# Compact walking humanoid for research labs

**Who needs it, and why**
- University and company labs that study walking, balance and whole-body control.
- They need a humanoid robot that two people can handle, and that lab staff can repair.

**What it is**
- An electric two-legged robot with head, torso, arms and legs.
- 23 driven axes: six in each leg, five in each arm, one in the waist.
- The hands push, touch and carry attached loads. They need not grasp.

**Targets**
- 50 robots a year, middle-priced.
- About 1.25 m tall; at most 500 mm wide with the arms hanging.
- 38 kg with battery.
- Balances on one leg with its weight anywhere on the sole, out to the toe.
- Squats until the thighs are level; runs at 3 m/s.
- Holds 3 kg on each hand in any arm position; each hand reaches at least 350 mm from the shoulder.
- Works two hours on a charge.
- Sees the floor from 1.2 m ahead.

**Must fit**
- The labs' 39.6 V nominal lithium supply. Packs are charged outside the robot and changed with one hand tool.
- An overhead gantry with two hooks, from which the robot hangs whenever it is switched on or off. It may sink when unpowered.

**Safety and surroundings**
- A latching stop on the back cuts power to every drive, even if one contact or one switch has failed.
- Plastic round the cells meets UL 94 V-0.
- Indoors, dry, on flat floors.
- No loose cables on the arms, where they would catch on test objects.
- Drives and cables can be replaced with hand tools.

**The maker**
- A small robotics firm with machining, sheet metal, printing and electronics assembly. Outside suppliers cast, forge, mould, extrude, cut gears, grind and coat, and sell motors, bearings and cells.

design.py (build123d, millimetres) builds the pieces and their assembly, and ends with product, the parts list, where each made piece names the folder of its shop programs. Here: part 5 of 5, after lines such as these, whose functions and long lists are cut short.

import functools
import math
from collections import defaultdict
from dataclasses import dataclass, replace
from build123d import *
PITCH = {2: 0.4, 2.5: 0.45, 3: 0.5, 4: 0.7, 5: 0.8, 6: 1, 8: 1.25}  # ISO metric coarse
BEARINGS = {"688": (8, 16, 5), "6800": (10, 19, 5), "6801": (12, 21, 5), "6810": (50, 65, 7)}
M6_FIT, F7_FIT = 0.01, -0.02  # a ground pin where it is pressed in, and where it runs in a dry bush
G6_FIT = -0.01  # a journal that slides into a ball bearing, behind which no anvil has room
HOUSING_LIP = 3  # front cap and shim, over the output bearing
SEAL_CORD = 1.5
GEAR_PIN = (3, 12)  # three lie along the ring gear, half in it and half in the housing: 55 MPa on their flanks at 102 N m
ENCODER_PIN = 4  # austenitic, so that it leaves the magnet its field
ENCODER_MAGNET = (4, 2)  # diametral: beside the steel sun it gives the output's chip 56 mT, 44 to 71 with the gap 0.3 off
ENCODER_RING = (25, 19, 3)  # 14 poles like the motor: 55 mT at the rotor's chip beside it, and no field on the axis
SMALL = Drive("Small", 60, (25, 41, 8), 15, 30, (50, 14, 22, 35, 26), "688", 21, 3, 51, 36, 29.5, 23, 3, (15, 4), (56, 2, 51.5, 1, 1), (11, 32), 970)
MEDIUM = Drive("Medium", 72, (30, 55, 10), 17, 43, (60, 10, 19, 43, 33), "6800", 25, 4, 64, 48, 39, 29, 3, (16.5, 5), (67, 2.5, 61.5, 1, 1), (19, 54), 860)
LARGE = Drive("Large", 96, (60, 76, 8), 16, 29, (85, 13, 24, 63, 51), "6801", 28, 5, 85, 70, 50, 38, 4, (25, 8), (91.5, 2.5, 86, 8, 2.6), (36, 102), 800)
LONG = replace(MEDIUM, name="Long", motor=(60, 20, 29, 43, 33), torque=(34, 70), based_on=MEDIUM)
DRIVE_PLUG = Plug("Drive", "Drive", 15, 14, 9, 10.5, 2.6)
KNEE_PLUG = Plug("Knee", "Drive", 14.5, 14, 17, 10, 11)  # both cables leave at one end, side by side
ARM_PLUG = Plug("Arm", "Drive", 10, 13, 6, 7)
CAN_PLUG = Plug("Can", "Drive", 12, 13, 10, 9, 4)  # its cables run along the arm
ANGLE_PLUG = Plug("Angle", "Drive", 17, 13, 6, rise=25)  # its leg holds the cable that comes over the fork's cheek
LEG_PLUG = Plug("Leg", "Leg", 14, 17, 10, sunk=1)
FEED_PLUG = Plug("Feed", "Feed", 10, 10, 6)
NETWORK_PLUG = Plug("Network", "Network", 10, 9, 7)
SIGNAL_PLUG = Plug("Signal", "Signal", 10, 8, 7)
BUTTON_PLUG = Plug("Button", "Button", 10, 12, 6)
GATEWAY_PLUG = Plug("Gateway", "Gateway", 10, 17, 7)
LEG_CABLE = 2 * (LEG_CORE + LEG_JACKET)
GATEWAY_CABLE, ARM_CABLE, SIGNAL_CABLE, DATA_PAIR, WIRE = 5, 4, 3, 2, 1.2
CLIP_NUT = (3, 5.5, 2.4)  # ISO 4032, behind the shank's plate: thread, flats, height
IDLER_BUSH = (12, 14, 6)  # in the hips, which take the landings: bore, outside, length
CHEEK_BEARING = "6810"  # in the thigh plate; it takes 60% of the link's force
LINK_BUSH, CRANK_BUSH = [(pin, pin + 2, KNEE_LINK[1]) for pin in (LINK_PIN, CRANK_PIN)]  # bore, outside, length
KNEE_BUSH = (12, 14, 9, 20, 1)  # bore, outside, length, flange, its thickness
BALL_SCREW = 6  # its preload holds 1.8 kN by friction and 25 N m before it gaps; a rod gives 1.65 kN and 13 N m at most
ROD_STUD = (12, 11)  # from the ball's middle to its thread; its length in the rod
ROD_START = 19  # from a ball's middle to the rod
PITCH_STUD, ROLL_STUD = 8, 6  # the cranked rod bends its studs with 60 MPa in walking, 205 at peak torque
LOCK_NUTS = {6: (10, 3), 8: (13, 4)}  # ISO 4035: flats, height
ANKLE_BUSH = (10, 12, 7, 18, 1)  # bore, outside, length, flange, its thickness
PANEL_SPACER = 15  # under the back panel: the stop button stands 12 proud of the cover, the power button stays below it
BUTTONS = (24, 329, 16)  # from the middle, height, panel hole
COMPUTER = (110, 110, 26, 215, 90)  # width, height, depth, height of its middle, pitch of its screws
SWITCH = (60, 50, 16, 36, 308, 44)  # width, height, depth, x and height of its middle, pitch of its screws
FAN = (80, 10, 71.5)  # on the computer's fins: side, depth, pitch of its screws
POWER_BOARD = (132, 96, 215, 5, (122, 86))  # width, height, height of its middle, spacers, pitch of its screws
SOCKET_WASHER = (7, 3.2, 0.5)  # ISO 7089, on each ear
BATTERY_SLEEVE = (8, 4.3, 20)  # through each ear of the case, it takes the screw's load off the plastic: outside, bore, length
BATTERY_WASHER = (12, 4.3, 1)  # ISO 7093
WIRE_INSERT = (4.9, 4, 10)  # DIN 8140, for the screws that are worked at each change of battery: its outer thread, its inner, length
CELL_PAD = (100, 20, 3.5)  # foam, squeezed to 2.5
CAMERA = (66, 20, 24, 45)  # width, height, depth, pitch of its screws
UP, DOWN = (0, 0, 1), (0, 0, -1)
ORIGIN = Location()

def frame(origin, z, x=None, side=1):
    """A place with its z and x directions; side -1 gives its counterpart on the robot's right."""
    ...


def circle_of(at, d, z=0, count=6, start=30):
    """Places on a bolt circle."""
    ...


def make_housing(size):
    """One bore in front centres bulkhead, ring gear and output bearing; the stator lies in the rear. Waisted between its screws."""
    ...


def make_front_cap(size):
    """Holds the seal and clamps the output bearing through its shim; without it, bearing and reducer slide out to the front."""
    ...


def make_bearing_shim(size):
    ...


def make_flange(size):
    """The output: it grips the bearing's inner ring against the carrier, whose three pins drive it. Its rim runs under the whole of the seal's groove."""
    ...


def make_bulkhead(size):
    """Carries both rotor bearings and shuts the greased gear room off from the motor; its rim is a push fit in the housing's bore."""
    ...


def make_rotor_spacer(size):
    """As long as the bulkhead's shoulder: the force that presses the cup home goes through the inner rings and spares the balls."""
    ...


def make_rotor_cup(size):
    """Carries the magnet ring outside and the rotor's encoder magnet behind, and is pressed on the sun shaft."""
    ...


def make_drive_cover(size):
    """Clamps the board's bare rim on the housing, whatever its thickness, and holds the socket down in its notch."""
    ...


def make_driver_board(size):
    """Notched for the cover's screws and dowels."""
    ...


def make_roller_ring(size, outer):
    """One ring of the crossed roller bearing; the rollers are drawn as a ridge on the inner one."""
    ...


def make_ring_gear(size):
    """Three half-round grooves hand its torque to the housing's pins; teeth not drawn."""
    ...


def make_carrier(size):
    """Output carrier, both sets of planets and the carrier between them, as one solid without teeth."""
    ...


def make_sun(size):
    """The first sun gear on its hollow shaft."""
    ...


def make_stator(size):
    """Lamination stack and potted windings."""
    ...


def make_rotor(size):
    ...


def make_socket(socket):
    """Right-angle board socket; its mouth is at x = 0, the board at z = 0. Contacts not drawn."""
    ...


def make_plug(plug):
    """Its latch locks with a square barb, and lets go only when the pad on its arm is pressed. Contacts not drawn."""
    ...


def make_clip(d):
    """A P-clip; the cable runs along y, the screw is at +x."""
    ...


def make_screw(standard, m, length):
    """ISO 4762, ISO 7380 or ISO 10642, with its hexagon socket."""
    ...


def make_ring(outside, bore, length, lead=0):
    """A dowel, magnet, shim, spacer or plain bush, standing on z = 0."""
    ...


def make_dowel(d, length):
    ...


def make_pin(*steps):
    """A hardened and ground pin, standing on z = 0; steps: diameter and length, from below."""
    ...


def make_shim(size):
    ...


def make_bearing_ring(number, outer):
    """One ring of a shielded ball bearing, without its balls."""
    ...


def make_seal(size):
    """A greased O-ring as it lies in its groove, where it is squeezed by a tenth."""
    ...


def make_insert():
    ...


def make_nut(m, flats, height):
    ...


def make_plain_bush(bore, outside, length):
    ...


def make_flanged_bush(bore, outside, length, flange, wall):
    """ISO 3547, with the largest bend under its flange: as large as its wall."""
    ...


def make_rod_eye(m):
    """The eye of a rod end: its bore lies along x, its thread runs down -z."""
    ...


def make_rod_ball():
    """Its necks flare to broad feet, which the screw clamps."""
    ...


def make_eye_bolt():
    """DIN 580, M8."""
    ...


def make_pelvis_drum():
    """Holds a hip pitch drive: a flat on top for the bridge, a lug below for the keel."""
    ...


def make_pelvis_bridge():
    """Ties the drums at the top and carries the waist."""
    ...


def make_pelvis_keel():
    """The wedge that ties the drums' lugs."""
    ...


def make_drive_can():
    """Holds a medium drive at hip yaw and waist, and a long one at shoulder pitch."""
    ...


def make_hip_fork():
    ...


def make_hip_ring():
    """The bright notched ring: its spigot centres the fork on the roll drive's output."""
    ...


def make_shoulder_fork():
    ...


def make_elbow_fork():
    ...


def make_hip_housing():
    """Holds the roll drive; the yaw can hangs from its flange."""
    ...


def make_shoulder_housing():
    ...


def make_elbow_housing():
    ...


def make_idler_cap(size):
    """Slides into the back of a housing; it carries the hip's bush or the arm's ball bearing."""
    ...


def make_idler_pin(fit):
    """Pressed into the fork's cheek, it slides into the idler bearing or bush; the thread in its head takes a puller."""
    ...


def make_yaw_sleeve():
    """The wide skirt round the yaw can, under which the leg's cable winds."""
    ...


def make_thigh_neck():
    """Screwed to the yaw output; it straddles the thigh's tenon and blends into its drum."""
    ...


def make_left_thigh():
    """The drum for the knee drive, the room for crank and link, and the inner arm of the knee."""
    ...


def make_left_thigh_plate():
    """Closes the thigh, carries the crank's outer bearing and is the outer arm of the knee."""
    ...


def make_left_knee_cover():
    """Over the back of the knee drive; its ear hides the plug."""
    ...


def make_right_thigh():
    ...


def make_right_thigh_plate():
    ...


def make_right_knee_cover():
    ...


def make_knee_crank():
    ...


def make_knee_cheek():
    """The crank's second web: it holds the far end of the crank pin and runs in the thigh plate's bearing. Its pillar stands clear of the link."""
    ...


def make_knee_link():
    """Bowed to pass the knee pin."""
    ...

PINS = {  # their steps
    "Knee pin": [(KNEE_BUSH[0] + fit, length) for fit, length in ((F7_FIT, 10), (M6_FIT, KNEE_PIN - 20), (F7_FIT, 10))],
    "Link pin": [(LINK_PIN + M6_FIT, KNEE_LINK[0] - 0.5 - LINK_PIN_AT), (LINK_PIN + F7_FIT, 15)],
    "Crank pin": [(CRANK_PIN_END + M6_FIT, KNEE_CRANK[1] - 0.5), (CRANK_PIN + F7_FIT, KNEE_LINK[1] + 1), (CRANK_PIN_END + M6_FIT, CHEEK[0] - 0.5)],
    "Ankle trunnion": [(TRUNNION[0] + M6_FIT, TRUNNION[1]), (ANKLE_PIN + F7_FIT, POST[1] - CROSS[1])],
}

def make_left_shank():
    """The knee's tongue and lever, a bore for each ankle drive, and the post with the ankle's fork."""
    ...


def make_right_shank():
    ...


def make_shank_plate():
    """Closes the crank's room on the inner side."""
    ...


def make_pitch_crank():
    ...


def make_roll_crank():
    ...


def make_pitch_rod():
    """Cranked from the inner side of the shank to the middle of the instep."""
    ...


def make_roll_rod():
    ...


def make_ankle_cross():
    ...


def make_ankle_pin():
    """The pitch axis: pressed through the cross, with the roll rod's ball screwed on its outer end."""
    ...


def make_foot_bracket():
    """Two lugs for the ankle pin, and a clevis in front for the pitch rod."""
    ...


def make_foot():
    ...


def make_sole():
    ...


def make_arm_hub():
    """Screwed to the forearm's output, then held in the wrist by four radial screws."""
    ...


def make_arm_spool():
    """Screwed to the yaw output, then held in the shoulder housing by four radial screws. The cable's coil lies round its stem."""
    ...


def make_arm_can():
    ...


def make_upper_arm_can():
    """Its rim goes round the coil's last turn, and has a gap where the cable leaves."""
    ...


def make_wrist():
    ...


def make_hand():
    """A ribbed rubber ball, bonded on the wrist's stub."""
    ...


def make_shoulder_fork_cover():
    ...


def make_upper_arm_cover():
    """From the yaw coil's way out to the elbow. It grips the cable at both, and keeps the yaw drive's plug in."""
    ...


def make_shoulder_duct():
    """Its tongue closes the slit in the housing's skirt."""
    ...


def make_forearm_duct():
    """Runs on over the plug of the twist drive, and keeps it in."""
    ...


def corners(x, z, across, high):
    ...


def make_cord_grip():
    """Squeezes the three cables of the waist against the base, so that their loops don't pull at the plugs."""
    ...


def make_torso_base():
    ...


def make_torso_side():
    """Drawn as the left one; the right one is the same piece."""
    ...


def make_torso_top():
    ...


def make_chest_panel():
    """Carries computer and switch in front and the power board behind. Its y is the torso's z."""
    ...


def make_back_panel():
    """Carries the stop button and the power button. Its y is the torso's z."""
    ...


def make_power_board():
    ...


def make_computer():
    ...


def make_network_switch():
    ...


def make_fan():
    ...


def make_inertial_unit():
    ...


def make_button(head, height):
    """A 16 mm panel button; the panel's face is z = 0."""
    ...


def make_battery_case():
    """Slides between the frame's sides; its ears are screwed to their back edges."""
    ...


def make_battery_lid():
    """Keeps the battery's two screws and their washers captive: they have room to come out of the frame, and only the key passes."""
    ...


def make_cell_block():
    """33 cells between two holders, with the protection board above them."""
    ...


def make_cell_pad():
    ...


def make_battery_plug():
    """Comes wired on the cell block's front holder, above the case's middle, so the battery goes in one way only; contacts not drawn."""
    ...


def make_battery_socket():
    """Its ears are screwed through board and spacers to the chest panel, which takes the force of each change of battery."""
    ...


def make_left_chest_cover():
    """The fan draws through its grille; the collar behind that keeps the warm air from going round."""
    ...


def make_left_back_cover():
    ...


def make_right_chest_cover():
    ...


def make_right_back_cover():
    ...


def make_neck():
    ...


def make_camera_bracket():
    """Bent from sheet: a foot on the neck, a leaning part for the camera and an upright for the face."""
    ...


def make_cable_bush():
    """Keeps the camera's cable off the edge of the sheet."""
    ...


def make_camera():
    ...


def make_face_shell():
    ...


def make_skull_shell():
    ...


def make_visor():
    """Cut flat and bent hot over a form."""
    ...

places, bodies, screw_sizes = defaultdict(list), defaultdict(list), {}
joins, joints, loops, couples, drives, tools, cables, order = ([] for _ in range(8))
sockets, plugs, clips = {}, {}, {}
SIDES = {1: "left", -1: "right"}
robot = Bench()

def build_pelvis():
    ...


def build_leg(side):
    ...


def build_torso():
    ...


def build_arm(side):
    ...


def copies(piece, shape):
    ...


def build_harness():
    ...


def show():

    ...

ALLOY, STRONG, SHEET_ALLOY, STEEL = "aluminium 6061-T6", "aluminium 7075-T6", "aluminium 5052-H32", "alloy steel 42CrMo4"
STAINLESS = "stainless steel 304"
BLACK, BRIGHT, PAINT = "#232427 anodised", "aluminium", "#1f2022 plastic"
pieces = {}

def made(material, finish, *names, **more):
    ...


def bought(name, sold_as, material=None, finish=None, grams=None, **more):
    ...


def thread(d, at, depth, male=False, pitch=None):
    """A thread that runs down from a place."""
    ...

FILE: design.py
def list_pieces():
    for size, (outer, inner) in {SMALL: (29, 21), MEDIUM: (71, 49), LARGE: (56, 44)}.items():
        kind = size.name
        made(STRONG, BLACK, f"{kind} flange", f"{kind} front cap")
        made(STAINLESS, "stainless steel", f"{kind} bearing shim")
        made(ALLOY, BLACK, f"{kind} cover")
        made("FR4", "green", f"{kind} driver board")
        bought(f"{kind} seal", f"ORING {size.flange}x{SEAL_CORD}")
        roller = "crossed roller bearing {} x {} x {}, split outer ring".format(*size.roller)
        bought(f"{kind} roller outer ring", roller, "bearing steel", "ground steel", outer)
        bought(f"{kind} roller inner ring", roller, "bearing steel", "ground steel", inner)
        bought(f"{kind} shim", f"shim ring {BEARINGS[size.bearing][0]} x 0.5, narrow", "spring steel", "steel", 0.2)
    masses = {SMALL: (48, 52, 9, 113, 49), MEDIUM: (68, 118, 14, 139, 54), LONG: (68, 118, 19, 232, 93), LARGE: (90, 235, 20, 333, 120)}
    for size, (ring_gear, carrier, sun, stator, rotor) in masses.items():
        kind = size.name
        made(ALLOY, BLACK, f"{kind} housing")
        made(STRONG, BRIGHT, f"{kind} bulkhead")
        made(STRONG, BRIGHT, f"{kind} rotor cup", f"{kind} rotor spacer")
        reducer = f"two-stage planetary reducer set {size.roller[1]}, {size.ratio}:1, {'long ' if size is LONG else ''}hollow sun shaft"
        face = -HOUSING_LIP - size.roller[2] / 2
        holes = [thread(size.screw, spot, size.gear_at + 3 + face) for spot in circle_of(ORIGIN, size.carrier[0], face, 3, 60)]
        bought(f"{kind} ring gear", reducer, "nitrided steel", "steel", ring_gear)
        bought(f"{kind} carrier", reducer, "case-hardened steel", "steel", carrier, threads=holes)
        bought(f"{kind} sun", reducer, "case-hardened steel", "ground steel", sun)
        torque = {
            SMALL: "0.42 N m, 1.2 peak, 5000 rpm", MEDIUM: "0.5 N m, 1.4 peak, 6200 rpm",
            LONG: "0.9 N m, 1.82 peak, 6200 rpm", LARGE: "1.4 N m, 3.9 peak, 3900 rpm",
        }[size]
        motor = f"frameless torque motor {size.motor[0]} x {size.motor[1]}, bore {size.motor[4]}, {torque}, 40 V, 14 poles, with winding thermistor"
        bought(f"{kind} stator", motor, "laminated silicon steel, potted copper", "copper", stator)
        bought(f"{kind} rotor", motor, "steel ring with neodymium magnets", "nickel", rotor)
        pin = f"dowel pin {ENCODER_PIN} m6 x {size.pin}, non-magnetic stainless steel A4, ISO 2338"
        bought(f"Encoder pin {ENCODER_PIN}x{size.pin}", pin, "stainless steel 316", "stainless steel", size.pin / 10)
    bought("Ring gear pin", "hardened dowel pin {} m6 x {}, steel, ISO 8734".format(*GEAR_PIN), "hardened steel, 60 HRC", "ground steel", 0.7)
    bought("Output encoder magnet", "encoder disc magnet {} x {}, diametral".format(*ENCODER_MAGNET), "sintered neodymium", "nickel", 0.1)
    bought("Rotor encoder magnet", "encoder ring magnet {} x {} x {}, 14 poles on its rim".format(*ENCODER_RING), "sintered neodymium", "nickel", 4.7)
    contacts = {
        "Leg": ("2 power and 2 data contacts, 60 A", 5, 8),
        "Drive": ("2 power and 4 data contacts, 30 A, 60 A for 10 s", 1.6, 3),
        "Feed": ("2 contacts, 12 V 8 A", 1.2, 1.5),
        "Button": ("6 contacts, 60 V 2 A", 1.2, 1.5),
        "Gateway": ("14 contacts, 2 A", 1.2, 2),
    }
    for socket, (kind, grams, _) in contacts.items():
        bought(f"{socket} socket", f"keyed board socket, {kind}", "PA6-GF30", "black plastic", grams)
    contacts |= {"Network": ("8 contacts, Ethernet", 0, 1.2), "Signal": ("9 contacts, USB", 0, 1.2)}  # their sockets lie in the units
    for plug in dict.fromkeys(plugs.values()):
        kind, _, grams = contacts[plug.socket]
        bought(f"{plug.name} plug", f"keyed latching plug, {kind}, body {plug.length} x {plug.width} x {plug.thickness} moulded on", "PA6", "#3a3a2a plastic", grams)
    for d in (LEG_CABLE, ARM_CABLE, SIGNAL_CABLE):
        bought(f"Cable clip {d}", f"P-clip for a {d} mm cable, M3", "PA6", "black plastic", 0.6)
    bought("Clip nut", f"ISO4032 M{CLIP_NUT[0]}")
    for number in BEARINGS:
        for race in ("outer", "inner"):
            if number == CHEEK_BEARING:
                bought(f"Bearing {number} {race} ring", "thin section ball bearing {} x {} x {}, 6.1 kN static".format(*BEARINGS[number]), "bearing steel", "ground steel", 26)
            else:
                bought(f"Bearing {number} {race} ring", f"BEARING {number}")
    for name, standard in screw_sizes.items():  # class 10.9; those in metal go in with thread locker, which also seals them
        bought(name, standard, finish="zinc steel" if name.startswith(("Button screw M5", "Button screw M6")) else "blackened steel")
    for name in places:
        if name.startswith("Dowel"):
            d, length = map(float, name.split()[1].split("x"))
            bought(name, f"hardened dowel pin {d:g} m6 x {length:g}, steel, ISO 8734", "hardened steel, 60 HRC", "ground steel", round(0.00615 * d * d * length, 1))

    made(ALLOY, BLACK, "Pelvis bridge", "Pelvis drum", "Pelvis keel", "Drive can", "Hip housing", "Yaw sleeve", "Thigh neck")
    made(ALLOY, BLACK, "Left thigh", "Right thigh", "Left thigh plate", "Right thigh plate", "Left shank", "Right shank")
    made(ALLOY, BLACK, "Shoulder housing", "Elbow housing", "Upper arm can", "Arm can", "Arm spool", "Arm hub", "Wrist", "Small idler cap", "Medium idler cap")
    made(ALLOY, BLACK, "Torso base", "Torso side", "Torso top", "Neck", "Cord grip")
    made(ALLOY, "#3c3d3f anodised", "Foot")
    made(STRONG, BLACK, "Hip fork", "Shoulder fork", "Elbow fork", "Foot bracket", "Ankle pitch crank")
    made(STRONG, BRIGHT, "Hip ring", "Knee crank", "Knee cheek", "Knee link")
    made(STRONG, "#6c6d6e anodised", "Ankle roll crank")
    made(SHEET_ALLOY, BLACK, "Shank plate", "Chest panel", "Back panel", "Camera bracket")
    made(STAINLESS, "stainless steel", "Ankle pitch rod")
    made(STEEL, "blackened steel", "Ankle roll rod", "Ankle cross", "Idler pin", "Hip idler pin")
    made(STEEL, "steel", "Ankle pin", *PINS)
    made("ABS", PAINT, "Left chest cover", "Right chest cover", "Left back cover", "Right back cover")
    made("ABS", PAINT, "Face shell", "Skull shell", "Left knee cover", "Right knee cover")
    made("ABS", PAINT, "Shoulder fork cover", "Shoulder duct", "Upper arm cover", "Forearm duct")
    made("ABS V0", PAINT, "Battery case", "Battery lid")
    made("PC", "#0a0a10 plastic", "Visor")
    made("rubber", "#2b2b2c rubber", "Sole")
    made("rubber", "#3a3b3a rubber", "Hand")
    made("FR4", "green", "Power board")

    for ends, m, grams in (("Pitch rod", PITCH_STUD, 13), ("Rod", ROLL_STUD, 9)):
        rod_end = f"high-strength rod end M{m}, bore {BALL_SCREW}, wide-angle ball, 32 degrees"
        stud = thread(m, Pos(0, 0, -ROD_STUD[0]), ROD_START + ROD_STUD[1] - ROD_STUD[0], True)
        bought(f"{ends} end eye", rod_end, "alloy steel 42CrMo4, hardened and tempered", "zinc steel", grams, threads=[stud])
        bought(f"{ends} end ball", rod_end, "bearing steel", "ground steel", 11)
        bought(f"{ends} lock nut", f"ISO4035 M{m}")
    for name, sizes, grams in (("Ankle bush", ANKLE_BUSH, 2.2), ("Knee bush", KNEE_BUSH, 4)):
        bought(name, "flanged composite bush {} x {} x {}, flange {}".format(*sizes), "steel, bronze and PTFE", "bronze", grams)
    for name, sizes, grams in (("Link bush", LINK_BUSH, 2.6), ("Crank bush", CRANK_BUSH, 3.1), ("Idler bush", IDLER_BUSH, 1.9)):
        bought(name, "wrapped composite bush {} x {} x {}".format(*sizes), "steel, bronze and PTFE", "bronze", grams)
    bought("Insert", "INSERT M3x4")
    bought("Cable bush", "split cable bush for a 10 mm hole", "PA6", "black plastic")
    bought("Board spacer", "spacer sleeve 3.2 x 6 x 5", "aluminium", "aluminium", 0.3)
    bought("Socket washer", "ISO7089 M3")
    bought("Panel spacer", f"aluminium round spacer M3 x {PANEL_SPACER}, plain, outside 6", "aluminium", "aluminium", 0.8)
    bought("Battery sleeve", "aluminium round spacer M4 x {2}, plain, outside {0}".format(*BATTERY_SLEEVE), "aluminium", "aluminium", 1.9)
    bought("Battery washer", "large or penny washer ISO7093 M4, {0} x {2}, zinc steel".format(*BATTERY_WASHER), "steel", "zinc steel", 0.8)
    outer, inner, length = WIRE_INSERT
    both = [thread(outer, Pos(0, 0, length), length, True, PITCH[inner]), thread(inner, Pos(0, 0, length), length)]
    bought("Wire insert", f"screw-locking wire thread insert M{inner} x {length}, DIN 8140", STAINLESS, "stainless steel", 0.3, threads=both)
    bought("Lifting eye", "eye bolt DIN580 M8, 140 kg", "forged steel C15E", "blackened steel", 47, threads=[thread(8, ORIGIN, 13, True)])
    holes = [frame((x, y, 0), DOWN) for x, y in corners(0, 0, COMPUTER[4], COMPUTER[4])] + [Pos(x, y, COMPUTER[2]) for x, y in corners(0, 0, FAN[2], FAN[2])]
    bought("Computer", "embedded computer 12 V 45 W, Ethernet, USB, Wi-Fi", "aluminium", "dark grey paint", 480, threads=[thread(3, at, 6) for at in holes])
    for name, sold_as, grams, pitch, depth in (("Network switch", "Ethernet switch module with 5 CAN FD ports and a serial port, 12 V 3 W", 55, SWITCH[5], 6), ("Camera", "stereo depth camera, USB, 5 V 2 W", 60, CAMERA[3], 5)):
        bought(name, sold_as, "aluminium", "black paint", grams, threads=[thread(3, frame((k * pitch / 2, 0, 0), DOWN), depth) for k in (-1, 1)])
    bought("Fan", "axial fan 80 x 80 x 10, 12 V 2 W", "PBT-GF30", "black plastic", 42)
    bought("Inertial unit", "six-axis inertial unit, USB, 5 V", "aluminium", "#b03020 paint", 12)
    panel = [thread(BUTTONS[2], ORIGIN, 12, True, 1)]
    bought("Stop button", "emergency stop 16 mm, latching, 2 NC, 48 V 1 A", "PA6", "red plastic", 22, threads=panel)
    bought("Power button", "latching push button 16 mm, 48 V 1 A", "stainless steel", "steel", 16, threads=panel)
    bought("Button nut", "panel nut M16 x 1", "brass", "nickel", 3, threads=[thread(BUTTONS[2], Pos(0, 0, 3), 3, pitch=1)])
    block_and_plug = "lithium cell block 11S3P 21700, 39.6 V 475 Wh, with protection board, thermistor and blind-mate plug, 60 A, 100 A for 10 s"
    bought("Cell block", block_and_plug, "cells in plastic holders", "#2f6f8f plastic", 2450)
    bought("Cell pad", "self-adhesive foam strip {} x {} x {}".format(*CELL_PAD), "foam", "black foam", 1)
    bought("Battery plug", block_and_plug, "PA6-GF30", "yellow plastic", 9)
    bought("Battery socket", "blind-mate battery socket with screw ears, 2 power and 4 signal contacts, 60 A, 120 A for 10 s", "PA6-GF30", "yellow plastic", 14)


def lay_out():
    build_pelvis()
    for side in SIDES:
        build_leg(side)
    build_torso()
    for side in SIDES:
        build_arm(side)
    build_harness()
    list_pieces()


if __name__ == "__main__":
    lay_out()
    assembly = Compound(
        children=[
            *copies("Pelvis bridge", make_pelvis_bridge()),  # Pelvis bridge
            *copies("Pelvis drum", make_pelvis_drum()),  # Pelvis drum
            *copies("Large housing", make_housing(LARGE)),  # Large housing
            *copies("Large seal", make_seal(LARGE)),  # Large seal
            *copies("Large roller outer ring", make_roller_ring(LARGE, True)),  # Large roller outer ring
            *copies("Large roller inner ring", make_roller_ring(LARGE, False)),  # Large roller inner ring
            *copies("Large ring gear", make_ring_gear(LARGE)),  # Large ring gear
            *copies("Large carrier", make_carrier(LARGE)),  # Large carrier
            *copies("Large sun", make_sun(LARGE)),  # Large sun
            *copies("Ring gear pin", make_dowel(*GEAR_PIN)),  # Ring gear pin
            *copies("Large front cap", make_front_cap(LARGE)),  # Large front cap
            *copies("Large flange", make_flange(LARGE)),  # Large flange
            *copies("Large bulkhead", make_bulkhead(LARGE)),  # Large bulkhead
            *copies("Large shim", make_shim(LARGE)),  # Large shim
            *copies("Large bearing shim", make_bearing_shim(LARGE)),  # Large bearing shim
            *copies("Large rotor spacer", make_rotor_spacer(LARGE)),  # Large rotor spacer
            *copies("Large rotor cup", make_rotor_cup(LARGE)),  # Large rotor cup
            *copies("Large stator", make_stator(LARGE)),  # Large stator
            *copies("Large rotor", make_rotor(LARGE)),  # Large rotor
            *copies("Encoder pin 4x50", make_dowel(ENCODER_PIN, SMALL.pin)),  # Encoder pin 4x50
            *copies("Encoder pin 4x55", make_dowel(ENCODER_PIN, LARGE.pin)),  # Encoder pin 4x55
            *copies("Encoder pin 4x60", make_dowel(ENCODER_PIN, LONG.pin)),  # Encoder pin 4x60
            *copies("Output encoder magnet", make_ring(ENCODER_MAGNET[0], 0, ENCODER_MAGNET[1])),  # Output encoder magnet
            *copies("Rotor encoder magnet", make_ring(*ENCODER_RING)),  # Rotor encoder magnet
            *copies("Large driver board", make_driver_board(LARGE)),  # Large driver board
            *copies("Drive socket", make_socket("Drive")),  # Drive socket
            *copies("Leg socket", make_socket("Leg")),  # Leg socket
            *copies("Feed socket", make_socket("Feed")),  # Feed socket
            *copies("Button socket", make_socket("Button")),  # Button socket
            *copies("Gateway socket", make_socket("Gateway")),  # Gateway socket
            *copies("Large cover", make_drive_cover(LARGE)),  # Large cover
            *copies("Drive plug", make_plug(DRIVE_PLUG)),  # Drive plug
            *copies("Knee plug", make_plug(KNEE_PLUG)),  # Knee plug
            *copies("Arm plug", make_plug(ARM_PLUG)),  # Arm plug
            *copies("Can plug", make_plug(CAN_PLUG)),  # Can plug
            *copies("Angle plug", make_plug(ANGLE_PLUG)),  # Angle plug
            *copies("Leg plug", make_plug(LEG_PLUG)),  # Leg plug
            *copies("Feed plug", make_plug(FEED_PLUG)),  # Feed plug
            *copies("Button plug", make_plug(BUTTON_PLUG)),  # Button plug
            *copies("Gateway plug", make_plug(GATEWAY_PLUG)),  # Gateway plug
            *copies("Cable clip 7.5", make_clip(LEG_CABLE)),  # Cable clip 7.5
            *copies("Cable clip 4", make_clip(ARM_CABLE)),  # Cable clip 4
            *copies("Cable clip 3", make_clip(SIGNAL_CABLE)),  # Cable clip 3
            *copies("Pelvis keel", make_pelvis_keel()),  # Pelvis keel
            *copies("Drive can", make_drive_can()),  # Drive can
            *copies("Medium housing", make_housing(MEDIUM)),  # Medium housing
            *copies("Medium seal", make_seal(MEDIUM)),  # Medium seal
            *copies("Medium roller outer ring", make_roller_ring(MEDIUM, True)),  # Medium roller outer ring
            *copies("Medium roller inner ring", make_roller_ring(MEDIUM, False)),  # Medium roller inner ring
            *copies("Medium ring gear", make_ring_gear(MEDIUM)),  # Medium ring gear
            *copies("Medium carrier", make_carrier(MEDIUM)),  # Medium carrier
            *copies("Medium sun", make_sun(MEDIUM)),  # Medium sun
            *copies("Medium front cap", make_front_cap(MEDIUM)),  # Medium front cap
            *copies("Medium flange", make_flange(MEDIUM)),  # Medium flange
            *copies("Medium bulkhead", make_bulkhead(MEDIUM)),  # Medium bulkhead
            *copies("Medium shim", make_shim(MEDIUM)),  # Medium shim
            *copies("Medium bearing shim", make_bearing_shim(MEDIUM)),  # Medium bearing shim
            *copies("Medium rotor spacer", make_rotor_spacer(MEDIUM)),  # Medium rotor spacer
            *copies("Medium rotor cup", make_rotor_cup(MEDIUM)),  # Medium rotor cup
            *copies("Medium stator", make_stator(MEDIUM)),  # Medium stator
            *copies("Medium rotor", make_rotor(MEDIUM)),  # Medium rotor
            *copies("Medium driver board", make_driver_board(MEDIUM)),  # Medium driver board
            *copies("Medium cover", make_drive_cover(MEDIUM)),  # Medium cover
            *copies("Hip fork", make_hip_fork()),  # Hip fork
            *copies("Long housing", make_housing(LONG)),  # Long housing
            *copies("Long ring gear", make_ring_gear(LONG)),  # Long ring gear
            *copies("Long carrier", make_carrier(LONG)),  # Long carrier
            *copies("Long sun", make_sun(LONG)),  # Long sun
            *copies("Long bulkhead", make_bulkhead(LONG)),  # Long bulkhead
            *copies("Long rotor spacer", make_rotor_spacer(LONG)),  # Long rotor spacer
            *copies("Long rotor cup", make_rotor_cup(LONG)),  # Long rotor cup
            *copies("Long stator", make_stator(LONG)),  # Long stator
            *copies("Long rotor", make_rotor(LONG)),  # Long rotor
            *copies("Hip housing", make_hip_housing()),  # Hip housing
            *copies("Medium idler cap", make_idler_cap(MEDIUM)),  # Medium idler cap
            *copies("Idler bush", make_plain_bush(*IDLER_BUSH)),  # Idler bush
            *copies("Hip idler pin", make_idler_pin(F7_FIT)),  # Hip idler pin
            *copies("Idler pin", make_idler_pin(G6_FIT)),  # Idler pin
            *copies("Hip ring", make_hip_ring()),  # Hip ring
            *copies("Yaw sleeve", make_yaw_sleeve()),  # Yaw sleeve
            *copies("Thigh neck", make_thigh_neck()),  # Thigh neck
            *copies("Left shank", make_left_shank()),  # Left shank
            *copies("Small housing", make_housing(SMALL)),  # Small housing
            *copies("Small seal", make_seal(SMALL)),  # Small seal
            *copies("Small roller outer ring", make_roller_ring(SMALL, True)),  # Small roller outer ring
            *copies("Small roller inner ring", make_roller_ring(SMALL, False)),  # Small roller inner ring
            *copies("Small ring gear", make_ring_gear(SMALL)),  # Small ring gear
            *copies("Small carrier", make_carrier(SMALL)),  # Small carrier
            *copies("Small sun", make_sun(SMALL)),  # Small sun
            *copies("Small front cap", make_front_cap(SMALL)),  # Small front cap
            *copies("Small flange", make_flange(SMALL)),  # Small flange
            *copies("Small bulkhead", make_bulkhead(SMALL)),  # Small bulkhead
            *copies("Small shim", make_shim(SMALL)),  # Small shim
            *copies("Small bearing shim", make_bearing_shim(SMALL)),  # Small bearing shim
            *copies("Small rotor spacer", make_rotor_spacer(SMALL)),  # Small rotor spacer
            *copies("Small rotor cup", make_rotor_cup(SMALL)),  # Small rotor cup
            *copies("Small stator", make_stator(SMALL)),  # Small stator
            *copies("Small rotor", make_rotor(SMALL)),  # Small rotor
            *copies("Small driver board", make_driver_board(SMALL)),  # Small driver board
            *copies("Small cover", make_drive_cover(SMALL)),  # Small cover
            *copies("Ankle pitch crank", make_pitch_crank()),  # Ankle pitch crank
            *copies("Ankle roll crank", make_roll_crank()),  # Ankle roll crank
            *copies("Ankle bush", make_flanged_bush(*ANKLE_BUSH)),  # Ankle bush
            *copies("Ankle cross", make_ankle_cross()),  # Ankle cross
            *copies("Ankle trunnion", make_pin(*PINS["Ankle trunnion"])),  # Ankle trunnion
            *copies("Foot", make_foot()),  # Foot
            *copies("Sole", make_sole()),  # Sole
            *copies("Foot bracket", make_foot_bracket()),  # Foot bracket
            *copies("Ankle pin", make_ankle_pin()),  # Ankle pin
            *copies("Ankle pitch rod", make_pitch_rod()),  # Ankle pitch rod
            *copies("Pitch rod lock nut", make_nut(PITCH_STUD, *LOCK_NUTS[PITCH_STUD])),  # Pitch rod lock nut
            *copies("Pitch rod end eye", make_rod_eye(PITCH_STUD)),  # Pitch rod end eye
            *copies("Pitch rod end ball", make_rod_ball()),  # Pitch rod end ball
            *copies("Rod lock nut", make_nut(ROLL_STUD, *LOCK_NUTS[ROLL_STUD])),  # Rod lock nut
            *copies("Rod end eye", make_rod_eye(ROLL_STUD)),  # Rod end eye
            *copies("Rod end ball", make_rod_ball()),  # Rod end ball
            *copies("Ankle roll rod", make_roll_rod()),  # Ankle roll rod
            *copies("Shank plate", make_shank_plate()),  # Shank plate
            *copies("Knee link", make_knee_link()),  # Knee link
            *copies("Link bush", make_plain_bush(*LINK_BUSH)),  # Link bush
            *copies("Crank bush", make_plain_bush(*CRANK_BUSH)),  # Crank bush
            *copies("Left thigh", make_left_thigh()),  # Left thigh
            *copies("Knee crank", make_knee_crank()),  # Knee crank
            *copies("Knee cheek", make_knee_cheek()),  # Knee cheek
            *copies("Crank pin", make_pin(*PINS["Crank pin"])),  # Crank pin
            *copies("Link pin", make_pin(*PINS["Link pin"])),  # Link pin
            *copies("Knee pin", make_pin(*PINS["Knee pin"])),  # Knee pin
            *copies("Knee bush", make_flanged_bush(*KNEE_BUSH)),  # Knee bush
            *copies("Left thigh plate", make_left_thigh_plate()),  # Left thigh plate
            *copies("Left knee cover", make_left_knee_cover()),  # Left knee cover
            *copies("Right shank", make_right_shank()),  # Right shank
            *copies("Right thigh", make_right_thigh()),  # Right thigh
            *copies("Right thigh plate", make_right_thigh_plate()),  # Right thigh plate
            *copies("Right knee cover", make_right_knee_cover()),  # Right knee cover
            *copies("Torso base", make_torso_base()),  # Torso base
            *copies("Torso side", make_torso_side()),  # Torso side
            *copies("Wire insert", make_ring(*WIRE_INSERT)),  # Wire insert
            *copies("Cord grip", make_cord_grip()),  # Cord grip
            *copies("Inertial unit", make_inertial_unit()),  # Inertial unit
            *copies("Signal plug", make_plug(SIGNAL_PLUG)),  # Signal plug
            *copies("Network plug", make_plug(NETWORK_PLUG)),  # Network plug
            *copies("Torso top", make_torso_top()),  # Torso top
            *copies("Lifting eye", make_eye_bolt()),  # Lifting eye
            *copies("Chest panel", make_chest_panel()),  # Chest panel
            *copies("Computer", make_computer()),  # Computer
            *copies("Network switch", make_network_switch()),  # Network switch
            *copies("Fan", make_fan()),  # Fan
            *copies("Board spacer", make_ring(6, 3.2, POWER_BOARD[3])),  # Board spacer
            *copies("Power board", make_power_board()),  # Power board
            *copies("Battery socket", make_battery_socket()),  # Battery socket
            *copies("Socket washer", make_ring(*SOCKET_WASHER)),  # Socket washer
            *copies("Panel spacer", make_ring(6, 3.2, PANEL_SPACER)),  # Panel spacer
            *copies("Back panel", make_back_panel()),  # Back panel
            *copies("Stop button", make_button(30, 26)),  # Stop button
            *copies("Button nut", make_nut(BUTTONS[2], 19, 3)),  # Button nut
            *copies("Power button", make_button(15, 11)),  # Power button
            *copies("Neck", make_neck()),  # Neck
            *copies("Left chest cover", make_left_chest_cover()),  # Left chest cover
            *copies("Insert", make_insert()),  # Insert
            *copies("Left back cover", make_left_back_cover()),  # Left back cover
            *copies("Right chest cover", make_right_chest_cover()),  # Right chest cover
            *copies("Right back cover", make_right_back_cover()),  # Right back cover
            *copies("Camera bracket", make_camera_bracket()),  # Camera bracket
            *copies("Cable bush", make_cable_bush()),  # Cable bush
            *copies("Camera", make_camera()),  # Camera
            *copies("Face shell", make_face_shell()),  # Face shell
            *copies("Visor", make_visor()),  # Visor
            *copies("Skull shell", make_skull_shell()),  # Skull shell
            *copies("Battery case", make_battery_case()),  # Battery case
            *copies("Battery sleeve", make_ring(*BATTERY_SLEEVE)),  # Battery sleeve
            *copies("Battery washer", make_ring(*BATTERY_WASHER)),  # Battery washer
            *copies("Battery plug", make_battery_plug()),  # Battery plug
            *copies("Cell pad", make_cell_pad()),  # Cell pad
            *copies("Cell block", make_cell_block()),  # Cell block
            *copies("Battery lid", make_battery_lid()),  # Battery lid
            *copies("Shoulder fork", make_shoulder_fork()),  # Shoulder fork
            *copies("Shoulder housing", make_shoulder_housing()),  # Shoulder housing
            *copies("Small idler cap", make_idler_cap(SMALL)),  # Small idler cap
            *copies("Upper arm can", make_upper_arm_can()),  # Upper arm can
            *copies("Arm spool", make_arm_spool()),  # Arm spool
            *copies("Arm can", make_arm_can()),  # Arm can
            *copies("Arm hub", make_arm_hub()),  # Arm hub
            *copies("Elbow fork", make_elbow_fork()),  # Elbow fork
            *copies("Elbow housing", make_elbow_housing()),  # Elbow housing
            *copies("Wrist", make_wrist()),  # Wrist
            *copies("Hand", make_hand()),  # Hand
            *copies("Shoulder fork cover", make_shoulder_fork_cover()),  # Shoulder fork cover
            *copies("Shoulder duct", make_shoulder_duct()),  # Shoulder duct
            *copies("Upper arm cover", make_upper_arm_cover()),  # Upper arm cover
            *copies("Forearm duct", make_forearm_duct()),  # Forearm duct
            *copies("Bearing 6800 inner ring", make_bearing_ring("6800", False)),  # Bearing 6800 inner ring
            *copies("Bearing 6800 outer ring", make_bearing_ring("6800", True)),  # Bearing 6800 outer ring
            *copies("Bearing 6801 inner ring", make_bearing_ring("6801", False)),  # Bearing 6801 inner ring
            *copies("Bearing 6801 outer ring", make_bearing_ring("6801", True)),  # Bearing 6801 outer ring
            *copies("Bearing 6810 inner ring", make_bearing_ring("6810", False)),  # Bearing 6810 inner ring
            *copies("Bearing 6810 outer ring", make_bearing_ring("6810", True)),  # Bearing 6810 outer ring
            *copies("Bearing 688 inner ring", make_bearing_ring("688", False)),  # Bearing 688 inner ring
            *copies("Bearing 688 outer ring", make_bearing_ring("688", True)),  # Bearing 688 outer ring
            *copies("Button screw M3x10", make_screw(7380, 3, 10)),  # Button screw M3x10
            *copies("Button screw M3x12", make_screw(7380, 3, 12)),  # Button screw M3x12
            *copies("Button screw M3x14", make_screw(7380, 3, 14)),  # Button screw M3x14
            *copies("Button screw M3x25", make_screw(7380, 3, 25)),  # Button screw M3x25
            *copies("Button screw M3x6", make_screw(7380, 3, 6)),  # Button screw M3x6
            *copies("Button screw M3x8", make_screw(7380, 3, 8)),  # Button screw M3x8
            *copies("Button screw M4x30", make_screw(7380, 4, 30)),  # Button screw M4x30
            *copies("Button screw M5x16", make_screw(7380, 5, 16)),  # Button screw M5x16
            *copies("Button screw M6x25", make_screw(7380, 6, 25)),  # Button screw M6x25
            *copies("Button screw M6x30", make_screw(7380, 6, 30)),  # Button screw M6x30
            *copies("Cap screw M2.5x8", make_screw(4762, 2.5, 8)),  # Cap screw M2.5x8
            *copies("Cap screw M2x8", make_screw(4762, 2, 8)),  # Cap screw M2x8
            *copies("Cap screw M3x10", make_screw(4762, 3, 10)),  # Cap screw M3x10
            *copies("Cap screw M3x16", make_screw(4762, 3, 16)),  # Cap screw M3x16
            *copies("Cap screw M3x8", make_screw(4762, 3, 8)),  # Cap screw M3x8
            *copies("Cap screw M4x12", make_screw(4762, 4, 12)),  # Cap screw M4x12
            *copies("Cap screw M4x14", make_screw(4762, 4, 14)),  # Cap screw M4x14
            *copies("Cap screw M4x16", make_screw(4762, 4, 16)),  # Cap screw M4x16
            *copies("Cap screw M5x16", make_screw(4762, 5, 16)),  # Cap screw M5x16
            *copies("Cap screw M5x25", make_screw(4762, 5, 25)),  # Cap screw M5x25
            *copies("Cap screw M5x60", make_screw(4762, 5, 60)),  # Cap screw M5x60

            *copies("Countersunk screw M2.5x8", make_screw(10642, 2.5, 8)),  # Countersunk screw M2.5x8
            *copies("Countersunk screw M3x10", make_screw(10642, 3, 10)),  # Countersunk screw M3x10
            *copies("Countersunk screw M3x12", make_screw(10642, 3, 12)),  # Countersunk screw M3x12
            *copies("Countersunk screw M3x14", make_screw(10642, 3, 14)),  # Countersunk screw M3x14
            *copies("Countersunk screw M3x16", make_screw(10642, 3, 16)),  # Countersunk screw M3x16
            *copies("Countersunk screw M3x30", make_screw(10642, 3, 30)),  # Countersunk screw M3x30
            *copies("Countersunk screw M3x40", make_screw(10642, 3, 40)),  # Countersunk screw M3x40
            *copies("Countersunk screw M3x8", make_screw(10642, 3, 8)),  # Countersunk screw M3x8
            *copies("Countersunk screw M4x12", make_screw(10642, 4, 12)),  # Countersunk screw M4x12
            *copies("Countersunk screw M4x14", make_screw(10642, 4, 14)),  # Countersunk screw M4x14
            *copies("Countersunk screw M4x16", make_screw(10642, 4, 16)),  # Countersunk screw M4x16
            *copies("Countersunk screw M5x16", make_screw(10642, 5, 16)),  # Countersunk screw M5x16
            *copies("Countersunk screw M5x20", make_screw(10642, 5, 20)),  # Countersunk screw M5x20
            *copies("Clip nut", make_nut(*CLIP_NUT)),  # Clip nut
            *copies("Dowel 2.5x8", make_dowel(2.5, 8)),  # Dowel 2.5x8
            *copies("Dowel 3x10", make_dowel(3, 10)),  # Dowel 3x10
            *copies("Dowel 4x10", make_dowel(4, 10)),  # Dowel 4x10
            *copies("Dowel 4x20", make_dowel(4, 20)),  # Dowel 4x20
            *copies("Dowel 5x20", make_dowel(5, 20)),  # Dowel 5x20
        ]
    )
    product = {
        "name": "Compact biped humanoid, 23 axes",
        "yearly": 50,
        "pieces": pieces,
        "bodies": dict(bodies),
        "joins": joins,
        "joints": joints,  # the ranges are the controller's; the joints have no stops
        "loops": loops,
        "couples": couples,
        "drives": drives,  # motor torque times ratio times 0.9; at knee and ankle, at the crank
        "tools": tools,
        # Rails. The cell block gives 39.6 V (46.2 full), 60 A, and 100 A for 10 s, through its plug and the power board's 70 A main fuse.
        #   Drive rail, 39.6 V, behind two transistor switches in series, each of two equal banks in parallel. Each switch is held on by its own NC contact of the stop button and
        #   opens within a millisecond; a supervisor tests both at every start, and precharges the rail before they close.
        #     each leg, 30 A blade fuse, 60 A outlet, 2 x AWG 12 (3.3 mm2, ETFE, 150 C): hip pitch, hip roll, hip yaw, knee, ankle roll, ankle pitch.
        #       The cable reaches 62 C at the 33 A that the fuse holds, and 81 C at the 40.5 A that blows it. The drives' peaks flow in their
        #       windings; the controller keeps what a leg draws from the rail to 20 A rms, and 40 A for half a second.
        #     each arm, fused 10 A, 2 x AWG 18 (65 C at 13.5 A): shoulder pitch, shoulder roll, shoulder yaw, elbow, forearm twist
        #     waist, fused 10 A, the same cable
        #   The chains are spliced inside the plugs, so a drive's contacts carry its own current only. Each limb and the waist has a CAN FD
        #   bus of its own in the same cable, terminated on the power board and in its last drive; one cable takes all five to the switch.
        #   Each motor has its own driver board (peak 40 A large, 30 A long, 23 A medium, 16 A small), joined by three phase leads and the two of its
        #   winding thermistor; both its encoders are chips on that board, fed from its 3.3 V. There are no brakes.
        #   12 V, 5 A, from the power board's converter, which the power button starts: computer and network switch, a cable each; fan, two wires.
        #   5 V, 1 A, from the computer's USB ports: camera and inertial unit, a cable each. Both buttons share one cable.
        #   Legs, arms and waist, 12 V feeds, buttons, switch, Ethernet and USB have seven kinds of socket: no plug enters one of another kind,
        #   or its own the wrong way up, and each one latches.
        "cables": cables,
        "order": order,
        "show": show(),
        "balances": True,
        "spec": {"grams": 38000, "volts": 39.6, "run_hours": 2},
    }
